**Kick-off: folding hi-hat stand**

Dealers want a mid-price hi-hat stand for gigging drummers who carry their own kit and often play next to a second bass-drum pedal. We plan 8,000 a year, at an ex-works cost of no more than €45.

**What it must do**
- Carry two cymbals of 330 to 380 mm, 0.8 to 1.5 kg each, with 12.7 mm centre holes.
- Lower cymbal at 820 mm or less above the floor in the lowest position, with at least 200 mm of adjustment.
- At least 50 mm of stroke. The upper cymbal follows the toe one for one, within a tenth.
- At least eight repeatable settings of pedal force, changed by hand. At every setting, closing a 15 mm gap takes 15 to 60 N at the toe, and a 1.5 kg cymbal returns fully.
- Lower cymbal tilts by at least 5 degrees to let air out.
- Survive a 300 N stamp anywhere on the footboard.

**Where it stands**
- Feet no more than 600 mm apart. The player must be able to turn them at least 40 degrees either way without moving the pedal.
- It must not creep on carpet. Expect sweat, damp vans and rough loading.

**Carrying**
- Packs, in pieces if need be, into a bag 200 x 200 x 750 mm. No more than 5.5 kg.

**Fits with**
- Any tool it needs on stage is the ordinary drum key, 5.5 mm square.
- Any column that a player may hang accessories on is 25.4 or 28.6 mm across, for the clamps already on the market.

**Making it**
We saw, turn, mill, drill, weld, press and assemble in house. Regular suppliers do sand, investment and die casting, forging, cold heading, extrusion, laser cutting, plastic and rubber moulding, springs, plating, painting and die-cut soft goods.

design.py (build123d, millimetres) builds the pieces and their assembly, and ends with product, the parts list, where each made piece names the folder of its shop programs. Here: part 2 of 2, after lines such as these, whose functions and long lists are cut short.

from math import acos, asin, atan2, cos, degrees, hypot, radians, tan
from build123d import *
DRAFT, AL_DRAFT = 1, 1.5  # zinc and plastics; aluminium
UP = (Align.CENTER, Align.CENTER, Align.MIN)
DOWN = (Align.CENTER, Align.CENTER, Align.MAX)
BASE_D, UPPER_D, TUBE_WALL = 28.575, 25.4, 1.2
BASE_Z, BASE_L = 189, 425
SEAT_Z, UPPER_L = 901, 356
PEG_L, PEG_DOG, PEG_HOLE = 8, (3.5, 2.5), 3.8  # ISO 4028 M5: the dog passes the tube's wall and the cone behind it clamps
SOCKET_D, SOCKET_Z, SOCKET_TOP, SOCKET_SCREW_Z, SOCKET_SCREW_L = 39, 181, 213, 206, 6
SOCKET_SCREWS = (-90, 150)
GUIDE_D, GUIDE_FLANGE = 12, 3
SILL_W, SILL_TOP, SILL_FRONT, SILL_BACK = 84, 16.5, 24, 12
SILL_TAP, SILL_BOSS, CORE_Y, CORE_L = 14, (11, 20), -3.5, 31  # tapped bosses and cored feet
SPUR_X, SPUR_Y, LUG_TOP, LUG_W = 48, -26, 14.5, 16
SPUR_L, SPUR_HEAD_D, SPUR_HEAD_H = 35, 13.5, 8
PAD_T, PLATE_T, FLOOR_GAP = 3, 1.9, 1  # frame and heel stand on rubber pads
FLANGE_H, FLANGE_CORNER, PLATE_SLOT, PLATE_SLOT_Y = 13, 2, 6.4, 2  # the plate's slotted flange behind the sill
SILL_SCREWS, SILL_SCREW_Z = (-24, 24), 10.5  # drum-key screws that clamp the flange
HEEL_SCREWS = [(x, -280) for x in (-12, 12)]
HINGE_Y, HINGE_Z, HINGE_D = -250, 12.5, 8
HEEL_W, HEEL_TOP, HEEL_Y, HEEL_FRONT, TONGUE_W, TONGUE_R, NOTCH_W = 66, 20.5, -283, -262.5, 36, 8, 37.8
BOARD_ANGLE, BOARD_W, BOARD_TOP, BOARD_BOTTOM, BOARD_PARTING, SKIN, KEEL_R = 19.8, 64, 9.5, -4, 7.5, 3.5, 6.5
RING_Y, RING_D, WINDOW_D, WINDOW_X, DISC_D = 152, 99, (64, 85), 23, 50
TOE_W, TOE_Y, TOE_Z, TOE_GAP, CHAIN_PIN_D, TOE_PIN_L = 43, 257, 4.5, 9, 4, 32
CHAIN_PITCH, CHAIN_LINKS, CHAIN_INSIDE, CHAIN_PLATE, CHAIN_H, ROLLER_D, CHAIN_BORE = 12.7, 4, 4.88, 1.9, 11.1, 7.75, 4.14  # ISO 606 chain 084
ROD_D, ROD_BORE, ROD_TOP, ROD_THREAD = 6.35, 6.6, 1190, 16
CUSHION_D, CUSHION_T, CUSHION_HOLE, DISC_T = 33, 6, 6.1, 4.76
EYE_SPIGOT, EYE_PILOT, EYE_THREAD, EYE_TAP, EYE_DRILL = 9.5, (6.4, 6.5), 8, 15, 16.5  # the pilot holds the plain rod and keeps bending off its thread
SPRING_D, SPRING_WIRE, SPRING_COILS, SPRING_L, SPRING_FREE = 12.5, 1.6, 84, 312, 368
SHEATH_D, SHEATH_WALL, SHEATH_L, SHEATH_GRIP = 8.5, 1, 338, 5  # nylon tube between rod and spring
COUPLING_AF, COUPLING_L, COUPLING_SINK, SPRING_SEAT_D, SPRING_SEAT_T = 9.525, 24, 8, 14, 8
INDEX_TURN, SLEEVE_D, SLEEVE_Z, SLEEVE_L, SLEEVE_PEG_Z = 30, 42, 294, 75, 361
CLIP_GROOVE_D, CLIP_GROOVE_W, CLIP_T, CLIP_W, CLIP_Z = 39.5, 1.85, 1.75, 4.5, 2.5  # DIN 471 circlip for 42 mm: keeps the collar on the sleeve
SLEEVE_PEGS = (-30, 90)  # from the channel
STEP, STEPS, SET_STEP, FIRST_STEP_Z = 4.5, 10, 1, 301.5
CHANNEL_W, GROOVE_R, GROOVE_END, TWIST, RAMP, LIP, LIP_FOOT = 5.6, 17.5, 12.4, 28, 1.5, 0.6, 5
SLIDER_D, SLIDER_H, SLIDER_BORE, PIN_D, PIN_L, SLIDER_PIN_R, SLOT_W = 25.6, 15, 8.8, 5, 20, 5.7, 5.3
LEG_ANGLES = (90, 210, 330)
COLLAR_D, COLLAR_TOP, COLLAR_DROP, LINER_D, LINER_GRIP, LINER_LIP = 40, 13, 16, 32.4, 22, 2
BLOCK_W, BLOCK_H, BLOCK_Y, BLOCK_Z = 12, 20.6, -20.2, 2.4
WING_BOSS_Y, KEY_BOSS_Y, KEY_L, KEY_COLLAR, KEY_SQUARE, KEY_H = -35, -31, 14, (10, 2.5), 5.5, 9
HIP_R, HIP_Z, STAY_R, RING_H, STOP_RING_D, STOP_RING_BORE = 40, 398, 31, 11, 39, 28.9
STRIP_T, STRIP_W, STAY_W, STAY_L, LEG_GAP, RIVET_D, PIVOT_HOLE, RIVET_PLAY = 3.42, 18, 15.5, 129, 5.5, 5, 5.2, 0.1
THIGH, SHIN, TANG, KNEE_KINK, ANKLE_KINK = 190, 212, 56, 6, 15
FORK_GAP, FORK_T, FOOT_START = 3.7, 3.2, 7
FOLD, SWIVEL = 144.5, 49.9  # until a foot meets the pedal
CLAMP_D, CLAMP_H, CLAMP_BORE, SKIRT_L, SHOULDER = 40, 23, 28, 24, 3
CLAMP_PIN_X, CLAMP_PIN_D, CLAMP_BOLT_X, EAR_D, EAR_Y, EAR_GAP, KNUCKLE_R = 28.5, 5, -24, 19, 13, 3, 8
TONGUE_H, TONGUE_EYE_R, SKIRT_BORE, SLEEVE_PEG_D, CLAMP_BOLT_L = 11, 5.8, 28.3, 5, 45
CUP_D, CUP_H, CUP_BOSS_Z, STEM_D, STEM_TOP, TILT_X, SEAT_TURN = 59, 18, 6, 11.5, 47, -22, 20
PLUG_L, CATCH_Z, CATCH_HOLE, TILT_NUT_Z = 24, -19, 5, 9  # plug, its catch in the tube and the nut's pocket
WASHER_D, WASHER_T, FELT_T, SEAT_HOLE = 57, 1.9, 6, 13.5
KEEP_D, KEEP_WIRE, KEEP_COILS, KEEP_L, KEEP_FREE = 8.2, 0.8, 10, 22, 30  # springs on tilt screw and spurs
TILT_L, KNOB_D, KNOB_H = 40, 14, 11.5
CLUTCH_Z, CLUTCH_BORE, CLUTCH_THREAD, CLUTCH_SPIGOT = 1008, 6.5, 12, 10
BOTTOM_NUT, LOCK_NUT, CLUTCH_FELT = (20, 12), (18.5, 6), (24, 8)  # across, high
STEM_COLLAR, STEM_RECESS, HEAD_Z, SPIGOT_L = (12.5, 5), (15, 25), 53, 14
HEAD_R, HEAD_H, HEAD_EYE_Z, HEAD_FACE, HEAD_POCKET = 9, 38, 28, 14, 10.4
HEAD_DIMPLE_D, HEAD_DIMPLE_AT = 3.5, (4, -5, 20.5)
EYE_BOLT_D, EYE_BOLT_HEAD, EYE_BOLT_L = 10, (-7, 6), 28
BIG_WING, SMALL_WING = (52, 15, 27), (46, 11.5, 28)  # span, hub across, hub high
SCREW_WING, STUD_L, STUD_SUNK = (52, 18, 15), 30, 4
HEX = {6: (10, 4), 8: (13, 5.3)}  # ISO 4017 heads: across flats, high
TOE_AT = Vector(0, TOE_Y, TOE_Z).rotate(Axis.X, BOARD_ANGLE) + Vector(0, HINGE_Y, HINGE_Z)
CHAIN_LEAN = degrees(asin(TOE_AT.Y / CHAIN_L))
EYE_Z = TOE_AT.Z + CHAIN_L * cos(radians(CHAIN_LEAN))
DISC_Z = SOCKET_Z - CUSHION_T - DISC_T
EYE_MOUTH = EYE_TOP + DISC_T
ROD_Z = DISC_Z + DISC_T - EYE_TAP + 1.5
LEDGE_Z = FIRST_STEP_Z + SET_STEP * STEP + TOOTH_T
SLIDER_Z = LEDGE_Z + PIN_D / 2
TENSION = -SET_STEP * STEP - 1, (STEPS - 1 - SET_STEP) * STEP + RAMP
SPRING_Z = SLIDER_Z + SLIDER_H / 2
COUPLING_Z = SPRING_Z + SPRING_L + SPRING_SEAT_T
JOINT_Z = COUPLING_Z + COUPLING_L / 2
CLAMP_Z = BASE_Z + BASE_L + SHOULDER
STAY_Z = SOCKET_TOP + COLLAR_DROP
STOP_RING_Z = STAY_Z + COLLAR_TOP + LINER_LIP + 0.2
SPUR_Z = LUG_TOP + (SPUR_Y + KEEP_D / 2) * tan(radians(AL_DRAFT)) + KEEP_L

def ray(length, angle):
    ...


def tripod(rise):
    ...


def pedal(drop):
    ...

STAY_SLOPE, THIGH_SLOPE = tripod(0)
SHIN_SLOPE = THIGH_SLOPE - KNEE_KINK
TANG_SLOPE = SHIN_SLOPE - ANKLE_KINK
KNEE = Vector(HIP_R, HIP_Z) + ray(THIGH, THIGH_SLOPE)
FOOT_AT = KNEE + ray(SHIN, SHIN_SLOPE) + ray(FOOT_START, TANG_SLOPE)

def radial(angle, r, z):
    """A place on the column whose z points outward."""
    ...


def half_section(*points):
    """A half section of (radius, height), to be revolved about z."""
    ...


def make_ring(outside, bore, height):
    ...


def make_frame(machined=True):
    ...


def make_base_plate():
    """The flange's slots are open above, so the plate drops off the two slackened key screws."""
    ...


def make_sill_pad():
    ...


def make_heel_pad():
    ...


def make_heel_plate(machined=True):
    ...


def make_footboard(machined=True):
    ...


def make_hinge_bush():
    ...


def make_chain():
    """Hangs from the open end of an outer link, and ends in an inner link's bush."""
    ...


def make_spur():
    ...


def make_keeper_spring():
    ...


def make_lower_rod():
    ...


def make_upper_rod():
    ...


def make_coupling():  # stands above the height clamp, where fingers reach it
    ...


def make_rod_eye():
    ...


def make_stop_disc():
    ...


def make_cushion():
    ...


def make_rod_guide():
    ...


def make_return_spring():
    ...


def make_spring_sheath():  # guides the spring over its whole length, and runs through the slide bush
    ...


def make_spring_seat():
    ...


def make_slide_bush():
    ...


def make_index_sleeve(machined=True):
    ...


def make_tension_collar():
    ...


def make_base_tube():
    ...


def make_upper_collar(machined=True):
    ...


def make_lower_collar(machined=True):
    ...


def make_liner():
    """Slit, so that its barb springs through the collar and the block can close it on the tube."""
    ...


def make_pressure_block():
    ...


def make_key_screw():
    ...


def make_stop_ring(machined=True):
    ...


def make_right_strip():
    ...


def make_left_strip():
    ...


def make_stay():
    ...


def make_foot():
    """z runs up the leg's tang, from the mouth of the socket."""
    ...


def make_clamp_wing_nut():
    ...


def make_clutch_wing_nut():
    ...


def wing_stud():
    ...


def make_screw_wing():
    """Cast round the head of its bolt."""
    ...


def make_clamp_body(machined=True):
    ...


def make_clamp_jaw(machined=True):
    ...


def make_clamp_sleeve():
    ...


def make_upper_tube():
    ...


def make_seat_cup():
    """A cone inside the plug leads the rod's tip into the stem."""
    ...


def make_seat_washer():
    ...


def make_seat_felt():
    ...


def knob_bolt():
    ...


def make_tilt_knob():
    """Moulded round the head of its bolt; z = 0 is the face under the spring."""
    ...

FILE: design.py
# ---- Clutch

def make_clutch_head(machined=True):
    with BuildPart() as head:
        revolve(half_section((0, 0), (HEAD_R, 0), (HEAD_R, 13), (7.8, 15), (7.8, HEAD_H - 4), (6.5, HEAD_H - 2.5), (0, HEAD_H - 2)), Axis.Z)
        with BuildSketch(Plane.XZ) as spine:
            Polygon((4, 1), (7, 1), (HEAD_FACE - 0.5, 7), (HEAD_FACE - 0.5, HEAD_H + 2), (4, HEAD_H + 2), align=None)
            fillet(spine.vertices().sort_by_distance((HEAD_FACE, 7))[0], 9)
            fillet(spine.vertices().group_by(Axis.Y)[-1], 2)
        extrude(amount=3, both=True, taper=5)
        with Locations(Plane.YZ * Pos(0, HEAD_EYE_Z)):
            Cylinder(7, HEAD_FACE, align=UP)
            Cylinder(3.2, HEAD_FACE, align=UP, mode=Mode.SUBTRACT)
        with BuildSketch(Plane.YZ.offset(-HEAD_R)):
            with Locations((0, HEAD_EYE_Z)):
                Circle(HEAD_POCKET / 2 + 0.2)
        extrude(amount=HEAD_R + EYE_BOLT_HEAD[1] + 1.5, taper=DRAFT, mode=Mode.SUBTRACT)
        with Locations(Pos(HEAD_DIMPLE_AT) * Rot(90, 0, 0)):
            Cone(HEAD_DIMPLE_D / 2, HEAD_DIMPLE_D / 2 + 0.2, HEAD_R, align=UP, mode=Mode.SUBTRACT)
        if machined:
            Cylinder(CLUTCH_BORE / 2, 100, mode=Mode.SUBTRACT)
            Cylinder(CLUTCH_SPIGOT / 2, SPIGOT_L + 2, align=UP, mode=Mode.SUBTRACT)
            Cylinder(CLUTCH_SPIGOT / 2 - 0.5, SPIGOT_L + 4, align=UP, mode=Mode.SUBTRACT)
    return head.part


def make_clutch_stem():
    """Head and bottom nut go on the smaller threads at its ends, and lock against shoulders."""
    r, collar, bore, spigot, (low, high) = CLUTCH_THREAD / 2, STEM_COLLAR[0] / 2, ROD_BORE / 2, CLUTCH_SPIGOT / 2, STEM_RECESS
    step, neck, top = BOTTOM_NUT[1], HEAD_Z - STEM_COLLAR[1], HEAD_Z + SPIGOT_L
    with BuildPart() as stem:
        revolve(half_section((bore, 0), (spigot - 0.7, 0), (spigot, 0.7), (spigot, step - 2), (spigot - 0.7, step - 2), (spigot - 0.7, step), (r, step),
                        (r, low), (r - 0.7, low), (r - 0.7, high), (r, high), (r, neck - 2), (r - 0.7, neck - 2), (r - 0.7, neck), (collar, neck),
                        (collar, HEAD_Z), (spigot - 0.7, HEAD_Z), (spigot - 0.7, HEAD_Z + 2), (spigot, HEAD_Z + 2), (spigot, top - 0.7), (spigot - 0.7, top), (bore, top)), Axis.Z)
    return stem.part


def make_clutch_nut(across, height, thread):
    with BuildPart() as nut:
        Cylinder(across / 2, height, align=UP)
        chamfer(nut.edges().filter_by(GeomType.CIRCLE), 0.6)
        Hole(thread / 2)
    return nut.part


def make_bottom_nut():
    return make_clutch_nut(*BOTTOM_NUT, CLUTCH_SPIGOT)


def make_lock_nut():
    return make_clutch_nut(*LOCK_NUT, CLUTCH_THREAD)


def make_clutch_felt():
    return make_ring(CLUTCH_FELT[0], CLUTCH_THREAD, CLUTCH_FELT[1])


def make_eye_bolt():
    r, (low, high) = EYE_BOLT_D / 2, EYE_BOLT_HEAD
    tip = high + EYE_BOLT_L
    with BuildPart() as bolt:
        revolve(half_section((0, low), (r - 0.5, low), (r, low + 0.5), (r, high - 0.8), (3, high), (3, tip - 0.7), (2.3, tip), (0, tip)), Axis.Z)
        with Locations(Plane.YZ):
            Hole(CLUTCH_BORE / 2)
    return bolt.part


# ---- Standard parts

def make_hex_nut(d, height):
    with BuildPart() as nut:
        with BuildSketch():
            RegularPolygon(HEX[d][0] / 2, 6, major_radius=False)
            Circle(d / 2, mode=Mode.SUBTRACT)
        extrude(amount=height)
    return nut.part


def make_hex_bolt(d, length):
    with BuildPart() as bolt:
        with BuildSketch():
            RegularPolygon(HEX[d][0] / 2, 6, major_radius=False)
        extrude(amount=HEX[d][1])
        Cylinder(d / 2, length, align=DOWN)
    return bolt.part


def make_socket_screw(d, length, button=True):
    top = 0.55 * d * button
    with BuildPart() as screw:
        Cylinder(d / 2, length, align=DOWN)
        if button:
            revolve(half_section((0, 0), (0.95 * d, 0), (0.95 * d, 0.1 * d), (0.8 * d, 0.3 * d), (0.4 * d, top), (0, top)), Axis.Z)
        with BuildSketch(Plane.XY.offset(top)):
            RegularPolygon(0.3 * d, 6)
        extrude(amount=-0.35 * d, mode=Mode.SUBTRACT)
    return screw.part


def make_peg_screw():
    dog, root = PEG_DOG[0] / 2, PEG_DOG[1] - PEG_L
    with BuildPart() as screw:
        add(make_socket_screw(5, PEG_L, False))
        revolve(half_section((dog, -PEG_L), (2.5, -PEG_L), (2.5, root + 2.5 - dog), (dog, root)), Axis.Z, mode=Mode.SUBTRACT)
    return screw.part


def make_rivet(d, grip):
    """Semi-tubular: only the hollow end is rolled over, so the shank doesn't swell and the joint stays free."""
    end, bore, roll = -grip - RIVET_PLAY, 0.35 * d, 0.25 * d
    with BuildPart() as rivet:
        with BuildSketch(Plane.XZ):
            with BuildLine():
                Polyline((0, d / 2), (0, end + d / 3), (bore, end + d / 3), (bore, end))
                ThreePointArc((bore, end), (bore + roll, end - roll), (bore + 2 * roll, end))
                Polyline((bore + 2 * roll, end), (d / 2, end), (d / 2, 0), (0.9 * d, 0))
                RadiusArc((0, d / 2), (0.9 * d, 0), 1.1 * d)
            make_face()
        revolve(axis=Axis.Z)
    return rivet.part


def make_circlip():
    r = CLIP_GROOVE_D / 2
    with BuildPart() as clip:
        with BuildSketch():
            Circle(r + CLIP_W)
            Circle(r, mode=Mode.SUBTRACT)
            with Locations((0, r + CLIP_W / 2)):
                Rectangle(3, 2 * CLIP_W, mode=Mode.SUBTRACT)
                with GridLocations(8, 0, 2, 1):
                    Circle(1.25, mode=Mode.SUBTRACT)
        extrude(amount=CLIP_T)
    return clip.part


def make_dowel(d, length):
    with BuildPart() as dowel:
        Cylinder(d / 2, length, align=UP)
        chamfer(dowel.edges().filter_by(GeomType.CIRCLE), d / 10)
    return dowel.part


if __name__ == "__main__":
    ALONG_X, BACKWARD, FORWARD, FLIP = Rot(0, 90, 0), Rot(-90, 0, 0), Rot(90, 0, 0), Rot(180, 0, 0)
    board = Pos(0, HINGE_Y, HINGE_Z) * Rot(BOARD_ANGLE, 0, 0)
    index = Rot(0, 0, INDEX_TURN)
    lower, upper, clamp = Pos(0, 0, STAY_Z), Pos(0, 0, HIP_Z), Pos(0, 0, CLAMP_Z)
    seat = Pos(0, 0, SEAT_Z) * Rot(0, 0, SEAT_TURN)
    knob = seat * Pos(TILT_X, 0, CUP_BOSS_Z - KEEP_L)
    pinch = (CLUTCH_BORE - ROD_D) / 2  # head and eye bear on opposite sides of the rod
    clutch = Pos(-pinch, 0, CLUTCH_Z)
    eye = Pos(pinch, 0, CLUTCH_Z + HEAD_Z + HEAD_EYE_Z) * ALONG_X
    felts_z = BOTTOM_NUT[1] + 2 * CLUTCH_FELT[1]
    wing_screw = upper * Pos(0, BLOCK_Y - STUD_L + STUD_SUNK, 0) * FORWARD * Rot(0, 0, 100)
    clamp_bolt = clamp * Pos(CLAMP_BOLT_X, 0, CLAMP_H / 2)
    spurs = [Pos(x, SPUR_Y, SPUR_Z) for x in (-SPUR_X, SPUR_X)]
    sill_screws = [Pos(x, SILL_BACK + PLATE_T, SILL_SCREW_Z) * BACKWARD for x in SILL_SCREWS]
    socket_screws = [radial(angle, BASE_D / 2 + SOCKET_SCREW_L, SOCKET_SCREW_Z) for angle in SOCKET_SCREWS]
    pegs = [index * radial(angle, BASE_D / 2 + PEG_L - PEG_DOG[1] - (PEG_HOLE - PEG_DOG[0]) / 2, SLEEVE_PEG_Z) for angle in SLEEVE_PEGS]
    legs = [Rot(0, 0, angle) * FORWARD for angle in LEG_ANGLES]  # x outward, y up
    leg_half, fork_half, chain_half = LEG_GAP / 2 + STRIP_T, FORK_GAP / 2 + FORK_T, CHAIN_INSIDE / 2 + 2 * CHAIN_PLATE
    shin = Pos(KNEE) * Rot(0, 0, SHIN_SLOPE)

    left_strip, right_strip, stay, foot = make_left_strip(), make_right_strip(), make_stay(), make_foot()
    leg_rivet, fork_rivet, pivot_washer = make_rivet(RIVET_D, 2 * leg_half), make_rivet(RIVET_D, 2 * fork_half), make_ring(10, 5.3, 1)
    liner, block, spur, keeper, bush = make_liner(), make_pressure_block(), make_spur(), make_keeper_spring(), make_hinge_bush()
    plate_screw, socket_screw = make_socket_screw(4, 10), make_socket_screw(6, SOCKET_SCREW_L, False)
    peg_screw, key_screw, slide_pin = make_peg_screw(), make_key_screw(), make_dowel(PIN_D, PIN_L)
    lock_nut, clutch_felt = make_lock_nut(), make_clutch_felt()

    assembly = Compound(children=[
        Pos() * make_frame(),  # Frame-1
        Pos(0, 0, PAD_T) * make_base_plate(),  # Base plate-1
        Pos() * make_heel_pad(),  # Heel pad-1
        Pos() * make_sill_pad(),  # Sill pad-1
        Pos() * make_heel_plate(),  # Heel plate-1
        *[Pos(x, y, PAD_T) * FLIP * plate_screw for x, y in HEEL_SCREWS],  # Plate screw
        *[Pos(0, HINGE_Y, HINGE_Z) * Rot(0, 90 * side, 0) * Pos(0, 0, TONGUE_W / 2 - 0.1) * bush for side in (-1, 1)],  # Hinge bush
        board * make_footboard(),  # Footboard-1
        board * Pos(-30, 0, 0) * ALONG_X * make_dowel(HINGE_D, 60),  # Hinge pin-1
        board * Pos(0.5 - TOE_W / 2, TOE_Y, TOE_Z) * ALONG_X * make_dowel(CHAIN_PIN_D, TOE_PIN_L),  # Toe pin-1
        Pos(0, 0, EYE_Z) * Rot(CHAIN_LEAN, 0, 0) * make_chain(),  # Chain-1
        Pos(chain_half, 0, EYE_Z) * ALONG_X * make_rivet(CHAIN_PIN_D, 2 * chain_half),  # Chain rivet-1
        *[at * spur for at in spurs],  # Spur
        *[at * keeper for at in (*[s * Pos(0, 0, -KEEP_L) for s in spurs], knob)],  # Keeper spring
        Pos(0, 0, EYE_Z) * make_rod_eye(),  # Rod eye-1

        Pos(0, 0, DISC_Z) * make_stop_disc(),  # Stop disc-1
        Pos(0, 0, DISC_Z + DISC_T) * make_cushion(),  # Cushion-1

        Pos(0, 0, BASE_Z - GUIDE_FLANGE) * make_rod_guide(),  # Rod guide-1
        Pos(0, 0, ROD_Z) * make_lower_rod(),  # Lower rod-1
        Pos(0, 0, COUPLING_Z) * make_coupling(),  # Coupling-1
        Pos(0, 0, JOINT_Z) * make_upper_rod(),  # Upper rod-1
        Pos(0, 0, SPRING_Z + SPRING_L) * make_spring_seat(),  # Spring seat-1
        Pos(0, 0, SPRING_Z + SPRING_L + SHEATH_GRIP - SHEATH_L) * make_spring_sheath(),  # Spring sheath-1
        Pos(0, 0, SPRING_Z) * make_return_spring(),  # Return spring-1
        index * Pos(0, 0, BASE_Z) * make_base_tube(),  # Base tube-1
        index * Pos(0, 0, SLIDER_Z) * make_slide_bush(),  # Slide bush-1
        *[index * Pos(0, 0, SLIDER_Z) * Rot(0, 90 * side, 0) * Pos(0, 0, SLIDER_PIN_R) * slide_pin for side in (1, -1)],  # Slide pin
        index * Pos(0, 0, SLEEVE_Z) * make_index_sleeve(),  # Index sleeve-1
        index * Pos(0, 0, LEDGE_Z) * Rot(0, 0, TWIST) * make_tension_collar(),  # Tension collar-1
        index * Pos(0, 0, SLEEVE_Z + CLIP_Z) * make_circlip(),  # Circlip-1
        *[at * socket_screw for at in socket_screws],  # Socket screw
        *[at * peg_screw for at in pegs],  # Peg screw
        lower * make_lower_collar(),  # Lower collar-1
        upper * make_upper_collar(),  # Upper collar-1
        *[at * liner for at in (lower, upper)],  # Liner
        *[at * block for at in (lower, upper)],  # Pressure block
        *[at * key_screw for at in (lower * Pos(0, BLOCK_Y - KEY_L, 0) * FORWARD, *sill_screws)],  # Key screw
        wing_screw * make_screw_wing(),  # Screw wing-1
        wing_screw * wing_stud(),  # Wing bolt-1
        Pos(0, 0, STOP_RING_Z + RING_H / 2) * make_stop_ring(),  # Stop ring-1
        Pos(0, -BASE_D / 2 - 5, STOP_RING_Z + RING_H / 2) * FORWARD * make_socket_screw(5, 5, False),  # Set screw-1
        *[leg * shin * Pos(0, 0, leg_half - STRIP_T / 2) * right_strip for leg in legs],  # Right strip
        *[leg * shin * FLIP * Pos(0, 0, leg_half - STRIP_T / 2) * left_strip for leg in legs],  # Left strip
        *[leg * Pos(STAY_R, STAY_Z) * Rot(0, 0, STAY_SLOPE) * stay for leg in legs],  # Stay
        *[leg * Pos(*at, leg_half) * leg_rivet for at in ((HIP_R, HIP_Z), (KNEE.X, KNEE.Y)) for leg in legs],  # Leg rivet
        *[leg * Pos(STAY_R, STAY_Z, fork_half) * fork_rivet for leg in legs],  # Stay rivet
        *[leg * Pos(KNEE.X, KNEE.Y, z) * pivot_washer for z in (LEG_GAP / 2 - 1, -LEG_GAP / 2) for leg in legs],  # Pivot washer
        *[leg * Pos(FOOT_AT) * Rot(0, 0, 90 + TANG_SLOPE) * BACKWARD * foot for leg in legs],  # Foot
        clamp * make_clamp_body(),  # Clamp body-1
        clamp * make_clamp_jaw(),  # Clamp jaw-1
        clamp * make_clamp_sleeve(),  # Clamp sleeve-1
        clamp * Pos(CLAMP_PIN_X, 0, 0.5) * make_dowel(CLAMP_PIN_D, 22),  # Clamp pin-1
        clamp_bolt * Pos(0, EAR_Y, 0) * BACKWARD * Rot(0, 0, 30) * make_hex_bolt(8, CLAMP_BOLT_L),  # Clamp bolt-1
        clamp_bolt * Pos(0, -EAR_Y, 0) * FORWARD * make_ring(16, 8.4, 1.6),  # Clamp washer-1
        clamp_bolt * Pos(0, -EAR_Y - 1.6, 0) * FORWARD * Rot(0, 0, -35) * make_clamp_wing_nut(),  # Clamp wing nut-1
        seat * Pos(0, 0, -UPPER_L) * make_upper_tube(),  # Upper tube-1
        seat * make_seat_cup(),  # Seat cup-1
        seat * Pos(TILT_X, 0, TILT_NUT_Z) * Rot(0, 0, 30) * make_hex_nut(6, 5.2),  # Tilt nut-1
        knob * knob_bolt(),  # Tilt bolt-1
        knob * make_tilt_knob(),  # Tilt knob-1
        seat * Pos(0, 0, CUP_H) * make_seat_washer(),  # Seat washer-1
        seat * Pos(0, 0, CUP_H + WASHER_T) * make_seat_felt(),  # Seat felt-1
        clutch * make_clutch_stem(),  # Clutch stem-1
        clutch * Pos(0, 0, HEAD_Z) * make_clutch_head(),  # Clutch head-1
        clutch * make_bottom_nut(),  # Bottom nut-1
        *[clutch * Pos(0, 0, BOTTOM_NUT[1] + k * CLUTCH_FELT[1]) * clutch_felt for k in (0, 1)],  # Clutch felt
        *[clutch * Pos(0, 0, felts_z + k * LOCK_NUT[1]) * lock_nut for k in (0, 1)],  # Lock nut
        eye * make_eye_bolt(),  # Eye bolt-1
        eye * Pos(0, 0, HEAD_FACE - 2 * pinch) * make_ring(12, 6.4, 1.6),  # Clutch washer-1
        eye * Pos(0, 0, HEAD_FACE - 2 * pinch + 1.6) * Rot(0, 0, -23) * make_clutch_wing_nut(),  # Clutch wing nut-1
    ])

    def made(material, finish, *names, **more):
        return {name: {"folder": name.lower().replace(" ", "_"), "material": material, "finish": finish, **more} for name in names}

    def bought(finish, names):
        return {name: {"bought": size, "finish": finish} for name, size in names.items()}

    pieces = {
        **made("aluminium A380", "#626970 paint", "Frame"),
        **made("aluminium A380", "aluminium", "Footboard", "Heel plate"),
        **made("zinc", "chrome", "Index sleeve", "Lower collar", "Upper collar", "Stop ring", "Screw wing", "Clamp body", "Clamp jaw", "Clamp wing nut", "Clutch head", "Clutch wing nut"),
        **made("zinc", "zinc", "Pressure block"),
        **made("mild steel S235", "chrome", "Base tube", "Upper tube", "Right strip", "Left strip", "Stay"),
        **made("steel DC01", "zinc steel", "Base plate"),
        **made("steel DC01", "blackened steel", "Stop disc", "Seat washer"),
        **made("free-cutting steel 11SMnPb30", "chrome", "Lower rod", "Upper rod", "Rod eye", "Clutch stem", "Bottom nut", "Lock nut"),
        **made("cold-heading steel C10C", "chrome", "Spur", "Key screw", "Eye bolt"),
        **made("brass C360", "brass", "Coupling"),
        **made("spring steel", "steel", "Return spring"),
        **made("stainless steel 304", "stainless steel", "Keeper spring"),
        **made("acetal (POM)", "black plastic", "Hinge bush", "Rod guide", "Spring seat", "Slide bush"),
        **made("PA6", "black plastic", "Liner", "Clamp sleeve", "Seat cup", "Tilt knob", "Spring sheath"),
        **made("PA6-GF30", "black plastic", "Tension collar"),
        **made("rubber", "black rubber", "Foot", "Heel pad", "Sill pad"),
        **made("felt", "#38383c felt", "Cushion", "Seat felt", "Clutch felt"),
        **{name: {"bought": f"semi-tubular rivet DIN 6791 {size}", "finish": finish, "material": "steel", "set": True}
           for name, size, finish in (("Leg rivet", "5 x 16", "chrome"), ("Stay rivet", "5 x 14", "chrome"), ("Chain rivet", "4 x 16", "blackened steel"))},
        **bought("chrome", {"Clamp washer": "ISO7089 M8", "Clutch washer": "ISO7089 M6"}),
        # plate screws, set screws of all kinds and the clamp bolt have a thread-locking patch
        **bought("zinc steel", {"Plate screw": "ISO7380 M4x10", "Socket screw": f"ISO4026 M6x{SOCKET_SCREW_L}", "Wing bolt": f"ISO4017 M8x{STUD_L}", "Clamp bolt": f"ISO4017 M8x{CLAMP_BOLT_L}",
                                "Tilt bolt": f"ISO4017 M6x{TILT_L}", "Tilt nut": "ISO4032 M6"}),
        **bought("steel", {"Hinge pin": "ISO2338 8x60", "Slide pin": f"ISO2338 {PIN_D}x{PIN_L}", "Clamp pin": f"ISO2338 {CLAMP_PIN_D}x22"}),
        **bought("blackened steel", {"Set screw": "ISO4026 M5x5"}),
        "Peg screw": {"bought": f"dog-point set screw ISO 4028 M5 x {PEG_L}", "finish": "blackened steel", "material": "steel"},
        "Circlip": {"bought": "circlip DIN 471 42 x 1.75", "finish": "blackened steel", "material": "spring steel", "flexible": True},
        "Toe pin": {"bought": f"hardened dowel pin ISO 8734 4 x {TOE_PIN_L}", "finish": "steel", "material": "steel"},
        **bought("black plastic", {"Pivot washer": "NYLON M5"}),
        "Chain": {"bought": "roller chain ISO 606 084 (1/2 x 3/16), 4 links", "finish": "blackened steel", "material": "steel", "grams": 30},
    }
    for name, d, pitch, male, spans in (
            ("Lower rod", 6, 1, True, [(0, EYE_THREAD), (JOINT_Z - ROD_Z - ROD_THREAD, JOINT_Z - ROD_Z)]), ("Upper rod", 6, 1, True, [(0, ROD_THREAD)]),
            ("Coupling", 6, 1, False, [(0, COUPLING_L)]), ("Rod eye", 6, 1, False, [(EYE_MOUTH - EYE_TAP, EYE_MOUTH - EYE_PILOT[1])]),
            ("Spur", 6, 1, True, [(-SPUR_L, -1)]), ("Peg screw", 5, 0.8, True, [(PEG_DOG[1] - PEG_L, 0)]),
            ("Key screw", 6, 1, True, [(-KEY_L, -1)]), ("Eye bolt", 6, 1, True, [(EYE_BOLT_HEAD[1] + 2, EYE_BOLT_HEAD[1] + EYE_BOLT_L)]),
            ("Clutch wing nut", 6, 1, False, [(0, SMALL_WING[2])]), ("Clutch stem", CLUTCH_THREAD, 1, True, [(BOTTOM_NUT[1], STEM_RECESS[0]), (STEM_RECESS[1], HEAD_Z - 7)]),
            ("Clutch stem", CLUTCH_SPIGOT, 1, True, [(0, BOTTOM_NUT[1] - 2), (HEAD_Z + 2, HEAD_Z + SPIGOT_L)]), ("Clutch head", CLUTCH_SPIGOT, 1, False, [(0, SPIGOT_L + 2)]),
            ("Bottom nut", CLUTCH_SPIGOT, 1, False, [(0, BOTTOM_NUT[1])]), ("Lock nut", CLUTCH_THREAD, 1, False, [(0, LOCK_NUT[1])])):
        pieces[name].setdefault("threads", []).extend({"male": male, "d": d, "pitch": pitch, "from": [0, 0, a], "to": [0, 0, b]} for a, b in spans)
    pieces["Frame"]["threads"] = [{"male": False, "d": 6, "pitch": 1, "from": a, "to": b} for a, b in (
        *[([x, SPUR_Y, FLOOR_GAP], [x, SPUR_Y, LUG_TOP]) for x in (-SPUR_X, SPUR_X)],
        *[([x, SILL_BACK, SILL_SCREW_Z], [x, SILL_BACK - SILL_TAP, SILL_SCREW_Z]) for x in SILL_SCREWS])]
    pieces["Lower collar"]["threads"] = [{"male": False, "d": 6, "pitch": 1, "from": [0, KEY_BOSS_Y, 0], "to": [0, BLOCK_Y - 1, 0]}]

    X, Y, Z, MINUS_X, MINUS_Y, MINUS_Z = [1, 0, 0], [0, 1, 0], [0, 0, 1], [-1, 0, 0], [0, -1, 0], [0, 0, -1]
    STROKE = CLUTCH_Z - SEAT_Z - STEM_TOP
    LOWEST = SEAT_Z - UPPER_L - SLEEVE_PEG_Z - PEG_DOG[0] / 2
    SPREAD = SLEEVE_Z + SLEEVE_L + COLLAR_DROP - HIP_Z
    PRESSED = pedal(STROKE)[0] - pedal(0)[0]
    TILT, SPUR_OUT = 7, 10  # turns of the tilt screw and of a spur
    NUTS_UP = 360 * (HEAD_Z - STEM_COLLAR[1] - felts_z - 2 * LOCK_NUT[1])
    JAW_OPENS = degrees(1.25 / (CLAMP_PIN_X - CLAMP_BOLT_X + 8))  # to the washer's rim with the nut one turn back; more turns give a little more

    def at(place, *point):
        return list((place * Pos(*point)).position)

    def way(place, *direction):
        return list(Vector(at(place, *direction)) - place.position)

    def put(names, side, travel, **more):
        return {"put": names.split(", "), "from": side, "travel": travel, **more}

    def group(name, first, *steps):
        return {"group": name, "steps": [{"put": [first]}, *steps]}

    def leg_steps(n, leg):
        right, left, outward = way(leg, 0, 0, 1), way(leg, 0, 0, -1), way(leg, 1, 0, 0)
        return [put(f"Stay-{n}", outward, 30), put(f"Stay rivet-{n}", right, 20), put(f"Pivot washer-{n}", right, 10), put(f"Pivot washer-{n + 3}", left, 10),
                put(f"Right strip-{n}", right, 20), put(f"Left strip-{n}", left, 20), put(f"Leg rivet-{n}, Leg rivet-{n + 3}", right, 20),
                put(f"Foot-{n}", way(leg, *ray(1, TANG_SLOPE)), TANG)]

    def swing(which):
        return sorted(tripod(rise)[which] - tripod(0)[which] for rise in (SPREAD, FOLD))

    tripod_legs, slider = list(enumerate(legs, 1)), ["Slide bush-1", "Slide pin-1", "Slide pin-2"]
    product = {
        "name": "Hi-hat stand", "yearly": 8000, "pieces": pieces,
        "bodies": {
            "frame": ["Frame-1"],
            "pedal base": ["Base plate-1", "Heel plate-1", "Heel pad-1", "Sill pad-1", "Plate screw-1", "Plate screw-2", "Hinge bush-1", "Hinge bush-2"],
            "sill screw 1": ["Key screw-2"], "sill screw 2": ["Key screw-3"],
            "board": ["Footboard-1", "Hinge pin-1", "Toe pin-1"],
            "chain": ["Chain-1"],
            # the upper rod unscrews from the coupling for transport
            "rod": ["Lower rod-1", "Upper rod-1", "Coupling-1", "Spring seat-1", "Spring sheath-1", "Cushion-1", "Stop disc-1", "Rod eye-1", "Chain rivet-1"],
            "clutch": ["Clutch stem-1", "Clutch head-1", "Clutch felt-1", "Clutch felt-2", "Eye bolt-1", "Clutch washer-1"],  # the felts slide apart for the cymbal
            "clutch nut": ["Clutch wing nut-1"], "key screw": ["Key screw-1"], "wing screw": ["Screw wing-1", "Wing bolt-1"],
            "bottom nut": ["Bottom nut-1"], "felt nut": ["Lock nut-1"], "jam nut": ["Lock nut-2"],
            "jaw": ["Clamp jaw-1", "Clamp pin-1"], "clamp nut": ["Clamp wing nut-1", "Clamp washer-1"],
            "slider": slider,
            "tension collar": ["Tension collar-1"],
            "upper tube": ["Upper tube-1", "Seat cup-1", "Tilt nut-1"],
            "tilt screw": ["Tilt bolt-1", "Tilt knob-1"],
            "seat": ["Seat washer-1", "Seat felt-1"],
            "lower collar": ["Lower collar-1", "Liner-1", "Pressure block-1", "Stay rivet-1", "Stay rivet-2", "Stay rivet-3"],
            "upper collar": ["Upper collar-1", "Liner-2", "Pressure block-2"],
            **{f"leg {n}": [f"Right strip-{n}", f"Left strip-{n}", f"Foot-{n}", *[f"{part}-{k}" for part in ("Leg rivet", "Pivot washer") for k in (n, n + 3)]] for n, _ in tripod_legs},
            **{f"stay {n}": [f"Stay-{n}"] for n, _ in tripod_legs},
            **{f"spur {n}": [f"Spur-{n}"] for n in (1, 2)}},
        "joins": [
            # the slide pins are also shut in by the tension collar's rim, and the hinge bushes by the footboard
            ["Heel pad-1", "Base plate-1", "glue"], ["Sill pad-1", "Base plate-1", "glue"],
            ["Hinge pin-1", "Footboard-1", "press"], ["Toe pin-1", "Footboard-1", "press"], ["Spring sheath-1", "Spring seat-1", "press"],
            *[[f"{part}-{n}", holder, "press"] for part, holder in (("Hinge bush", "Heel plate-1"), ("Slide pin", "Slide bush-1")) for n in (1, 2)],
            # thread locker, so that only the upper rod and the clutch's nuts unscrew
            ["Coupling-1", "Lower rod-1", "glue"], ["Rod eye-1", "Lower rod-1", "glue"], ["Stop disc-1", "Rod eye-1", "glue"], ["Clutch stem-1", "Clutch head-1", "glue"],
            ["Clamp body-1", "Base tube-1", "press"], ["Clamp pin-1", "Clamp jaw-1", "press"], ["Seat cup-1", "Upper tube-1", "snap"],
            ["Liner-1", "Lower collar-1", "snap"], ["Liner-2", "Upper collar-1", "snap"], ["Circlip-1", "Index sleeve-1", "snap"],
            ["Screw wing-1", "Wing bolt-1", "overmould"], ["Tilt knob-1", "Tilt bolt-1", "overmould"], ["Seat felt-1", "Seat washer-1", "rests"],
            *[[f"Foot-{n}", f"{side} strip-{n}", "press"] for n, _ in tripod_legs for side in ("Right", "Left")]],
        "joints": [
            {"name": "rod", "type": "slide", "on": "frame", "moves": "rod", "at": [0, 0, BASE_Z], "axis": Z, "range": [-STROKE, 0], "after": {"release": 0}},
            # off its screws, the pedal hangs on the chain and swings up along the column for packing
            {"name": "release", "type": "slide", "on": "frame", "moves": "pedal base", "at": [0, SILL_BACK, SILL_SCREW_Z], "axis": Z, "range": [-FLANGE_H, 0], "comes_out": True,
             "lifted": True, "after": {"sill screw 1": 180, "sill screw 2": 180}, "holds_by": ["Key screw-2", "Base plate-1"]},
            # the board hangs on the chain; a hand can lift it further, with the chain slack
            {"name": "pedal", "type": "hinge", "on": "pedal base", "moves": "board", "at": [0, HINGE_Y, HINGE_Z], "axis": X, "range": [PRESSED, 0], "after": {"release": 0}},
            {"name": "chain", "type": "hinge", "on": "rod", "moves": "chain", "at": [0, 0, EYE_Z], "axis": X},
            # once slack, the clutch also turns on the rod
            {"name": "gap", "type": "slide", "on": "rod", "moves": "clutch", "at": [0, 0, CLUTCH_Z], "axis": Z, "range": [-STROKE, ROD_TOP - CLUTCH_Z], "comes_out": True,
             "after": {"clutch nut": 180}, "holds_by": ["Eye bolt-1", "Upper rod-1"]},
            {"name": "tension", "type": "slide", "on": "frame", "moves": "slider", "at": [0, 0, SLIDER_Z], "axis": Z, "range": list(TENSION), "after": {"twist": -TWIST},
             "holds_by": ["Tension collar-1", "Index sleeve-1"]},
            # from this row of grooves to the channel; the other row, half a pitch up, lies as far again beyond it
            {"name": "twist", "type": "hinge", "on": "slider", "moves": "tension collar", "at": [0, 0, LEDGE_Z], "axis": Z, "range": [-TWIST, 0], "after": {"tension": RAMP},
             "holds_by": ["Tension collar-1", "Index sleeve-1"]},

            # the tube also turns, and comes out once the clutch is off
            {"name": "height", "type": "slide", "on": "frame", "moves": "upper tube", "at": [0, 0, CLAMP_Z], "axis": Z, "range": [-LOWEST, STROKE], "after": {"clamp nut": 180},
             "holds_by": ["Clamp sleeve-1", "Upper tube-1"]},
            {"name": "jaw", "type": "hinge", "on": "frame", "moves": "jaw", "at": at(clamp, CLAMP_PIN_X, 0, 0), "axis": Z, "range": [0, JAW_OPENS], "after": {"clamp nut": 360},
             "holds_by": ["Clamp washer-1", "Clamp jaw-1"]},

            *[{"name": name, "type": "screw", "on": "clutch", "moves": name, "at": at(clutch, 0, 0, 0), "axis": Z, "pitch": 1, "range": [0, NUTS_UP], **more,
               "holds_by": ["Lock nut-1", "Lock nut-2"]} for name, more in (("jam nut", {}), ("felt nut", {"after": {"jam nut": NUTS_UP}}))],
            {"name": "tilt screw", "type": "screw", "on": "upper tube", "moves": "tilt screw", "at": at(knob, 0, 0, 0), "axis": Z, "pitch": 1, "range": [0, 360 * TILT],
             "holds_by": ["Keeper spring-3", "Tilt knob-1"]},
            {"name": "tilt", "type": "hinge", "on": "upper tube", "moves": "seat", "at": at(seat, WASHER_D / 2, 0, CUP_H), "axis": way(seat, 0, 1, 0), "range": [0, 8.5], "lifts_off": True},
            {"name": "swivel", "type": "hinge", "on": "frame", "moves": "lower collar", "at": [0, 0, STAY_Z], "axis": Z, "range": [-SWIVEL, SWIVEL],
             "after": {"key screw": 180, "wing screw": 180}, "holds_by": ["Liner-1", "Base tube-1"]},
            {"name": "fold", "type": "slide", "on": "lower collar", "moves": "upper collar", "at": [0, 0, HIP_Z], "axis": Z, "range": [SPREAD, FOLD], "lifted": True,
             "after": {"wing screw": 180}, "holds_by": ["Liner-2", "Base tube-1"]},
            *[{"name": f"leg {n}", "type": "hinge", "on": "upper collar", "moves": f"leg {n}", "at": at(leg, HIP_R, HIP_Z), "axis": way(leg, 0, 0, 1), "range": swing(1), "lifted": True}
              for n, leg in tripod_legs],
            *[{"name": f"stay {n}", "type": "hinge", "on": "lower collar", "moves": f"stay {n}", "at": at(leg, STAY_R, STAY_Z), "axis": way(leg, 0, 0, 1), "range": swing(0), "lifted": True}
              for n, leg in tripod_legs],
            *[{"name": name, "type": "screw", "on": on, "moves": name, "at": at(place, 0, 0, 0), "axis": way(place, 0, 0, 1), "pitch": pitch, "range": [0, 360 * turns], "comes_out": True}
              for name, on, place, pitch, turns in (("clutch nut", "clutch", eye, 1, 20), ("key screw", "lower collar", lower * FORWARD, 1, 12), ("wing screw", "upper collar", wing_screw, 1.25, 13),
                                                    ("clamp nut", "frame", clamp_bolt * FORWARD, 1.25, 14), ("bottom nut", "clutch", clutch * FLIP, 1, 12),
                                                    *[(f"sill screw {n}", "frame", place, 1, KEY_L) for n, place in enumerate(sill_screws, 1)])],
            *[{"name": f"spur {n}", "type": "screw", "on": "frame", "moves": f"spur {n}", "at": at(place, 0, 0, 0), "axis": Z, "pitch": 1, "range": [-360 * SPUR_OUT, 0],
               "holds_by": [f"Keeper spring-{n}", f"Spur-{n}"]} for n, place in enumerate(spurs, 1)]],
        "loops": [{"between": ["chain", "board"], "at": list(TOE_AT), "axis": X},
                  *[{"between": [f"stay {n}", f"leg {n}"], "at": at(leg, *KNEE), "axis": way(leg, 0, 0, 1)} for n, leg in tripod_legs]],
        "followers": [{"joint": "tilt", "between": ["Seat washer-1", "Tilt bolt-1"], "toward": -1}],
        "stops": [{"joint": joint, "at": end, "between": pair} for joint, end, pair in (
            ("rod", 0, ["Cushion-1", "Frame-1"]), ("rod", -STROKE, ["Clutch stem-1", "Seat cup-1"]), ("gap", -STROKE, ["Clutch stem-1", "Seat cup-1"]),
            ("height", STROKE, ["Seat cup-1", "Clutch stem-1"]), ("height", -LOWEST, ["Upper tube-1", "Peg screw-1"]), ("release", 0, ["Base plate-1", "Frame-1"]),
            *[("tension", end, ["Slide pin-1", "Base tube-1"]) for end in TENSION],
            ("fold", SPREAD, ["Upper collar-1", "Index sleeve-1"]), ("fold", FOLD, ["Foot-3", "Footboard-1"]),
            ("swivel", -SWIVEL, ["Foot-3", "Heel plate-1"]), ("swivel", SWIVEL, ["Foot-2", "Heel plate-1"]))],
        "springs": [
            {"copy": "Return spring-1", "from": ["slider", [0, 0, SPRING_Z]], "to": ["rod", [0, 0, SPRING_Z + SPRING_L]]},
            {"copy": "Keeper spring-3", "from": ["tilt screw", at(knob, 0, 0, 0)], "to": ["upper tube", at(knob, 0, 0, KEEP_L)]},
            *[{"copy": f"Keeper spring-{n}", "from": ["frame", at(place, 0, 0, -KEEP_L)], "to": [f"spur {n}", at(place, 0, 0, 0)]} for n, place in enumerate(spurs, 1)]],
        "digs": ["Spur-1", "Spur-2"],
        "order": [
            {"put": ["Frame-1"]}, put("Keeper spring-1, Keeper spring-2", Z, 10), put("Spur-1, Spur-2", Z, SPUR_L), put("Rod guide-1", Z, 40),
            group("lower collar", "Lower collar-1", put("Pressure block-1", Z, 25), put("Liner-1", Z, 30, aside={"Pressure block-1": [0, -0.8, 0]}), put("Key screw-1", MINUS_Y, 20)),
            group("wing screw", "Wing bolt-1", put("Screw wing-1", MINUS_Y, 20)),
            group("upper collar", "Upper collar-1", put("Pressure block-2", Z, 25), put("Liner-2", Z, 30, aside={"Pressure block-2": [0, -0.8, 0]}), put("@wing screw", MINUS_Y, 25)),
            group("spring seat", "Spring seat-1", put("Spring sheath-1", MINUS_Z, 12)),
            group("lower rod", "Lower rod-1", put("Coupling-1", Z, 20), put("@spring seat", MINUS_Z, 490), put("Return spring-1", MINUS_Z, 490), put("Slide bush-1", MINUS_Z, 170)),
            group("column", "Base tube-1", put("Clamp body-1", Z, 30), put("Clamp sleeve-1", MINUS_Y, 40), put("Clamp jaw-1", MINUS_Y, 30), put("Clamp pin-1", Z, 25),
                  put("@lower rod", MINUS_Z, 490), put("@upper collar", MINUS_Z, 260), put("Index sleeve-1", MINUS_Z, 215),
                  *[put(f"Peg screw-{n}", way(place, 0, 0, 1), 12) for n, place in enumerate(pegs, 1)],
                  put("Slide pin-1", way(index, 1, 0, 0), 25), put("Slide pin-2", way(index, -1, 0, 0), 25),
                  {"put": ["Tension collar-1"], "path": [[0, 0, RAMP], [0, 0, -165]], "lead": -RAMP * 360 / TWIST, "at": [0, 0, LEDGE_Z],
                   "aside": {name: [0, 0, RAMP] for name in slider}},
                  put("Circlip-1", MINUS_Z, 145), put("Stop ring-1", MINUS_Z, 100), put("Set screw-1", MINUS_Y, 10), put("@lower collar", MINUS_Z, 90), *[step for n, leg in tripod_legs for step in leg_steps(n, leg)]),
            put("@column", Z, 230), *[put(f"Socket screw-{n}", way(place, 0, 0, 1), 10) for n, place in enumerate(socket_screws, 1)],
            group("rod eye", "Rod eye-1", put("Stop disc-1", Z, 10)),
            put("Cushion-1", MINUS_Z, 25), put("@rod eye", MINUS_Z, 20),
            group("pedal", "Heel plate-1", put("Hinge bush-1", MINUS_X, 10), put("Hinge bush-2", X, 10), put("Footboard-1", Z, 30), put("Hinge pin-1", X, 65),
                  put("Chain-1", Z, 20), put("Toe pin-1", MINUS_X, 35), put("Base plate-1", MINUS_Z, 10), put("Plate screw-1, Plate screw-2", MINUS_Z, 12), put("Heel pad-1, Sill pad-1", MINUS_Z, 10)),
            {"put": ["@pedal"], "path": [[0, 0, -16], [0, -60, 0]]}, put("Key screw-2, Key screw-3", Y, 20), put("Chain rivet-1", X, 20),
            put("Clamp bolt-1", Y, 50), put("Clamp washer-1", MINUS_Y, 25), put("Clamp wing nut-1", MINUS_Y, 25), put("Upper rod-1", Z, 20),
            group("tilt screw", "Tilt bolt-1", put("Tilt knob-1", MINUS_Z, 20), put("Keeper spring-3", Z, 40)),
            group("upper tube", "Seat cup-1", put("Tilt nut-1", Z, 12), put("@tilt screw", MINUS_Z, 15), put("Upper tube-1", MINUS_Z, 50), put("Seat washer-1", Z, 35), put("Seat felt-1", Z, 35)),
            put("@upper tube", Z, 660),
            group("clutch", "Clutch stem-1", put("Clutch head-1", Z, 12), put("Lock nut-2", MINUS_Z, 45), put("Lock nut-1", MINUS_Z, 40), put("Clutch felt-2", MINUS_Z, 30),
                  put("Clutch felt-1", MINUS_Z, 25), put("Bottom nut-1", MINUS_Z, 15), put("Eye bolt-1", MINUS_X, 45), put("Clutch washer-1", X, 25), put("Clutch wing nut-1", X, 25)),
            put("@clutch", Z, 190)],
        "show": [*[{"move": {"rod": drop, "release": 0}, "seconds": 0.4} for drop in (-STROKE, 0) * 4],
                 *[{"move": move, "seconds": 0.5} for move in ({"tension": RAMP}, {"twist": -TWIST}, {"tension": 6 * STEP + RAMP}, {"twist": 0}, {"tension": 6 * STEP})]],
        "carries": [{"on": ["Seat felt-1"], "newtons": 15}, {"on": ["Bottom nut-1"], "newtons": 15}],
        "spec": {"size": [None, None, ROD_TOP], "work": [{"drive": "pedal", "by": "foot", "out": "rod", "travel": STROKE, "newtons": 60}],
                 "loads": [{"on": "Footboard-1", "newtons": 300, "way": MINUS_Z, "at": at(board, 0, RING_Y, BOARD_TOP)},
                           {"on": "Seat felt-1", "newtons": 200, "way": MINUS_Z}]},
    }
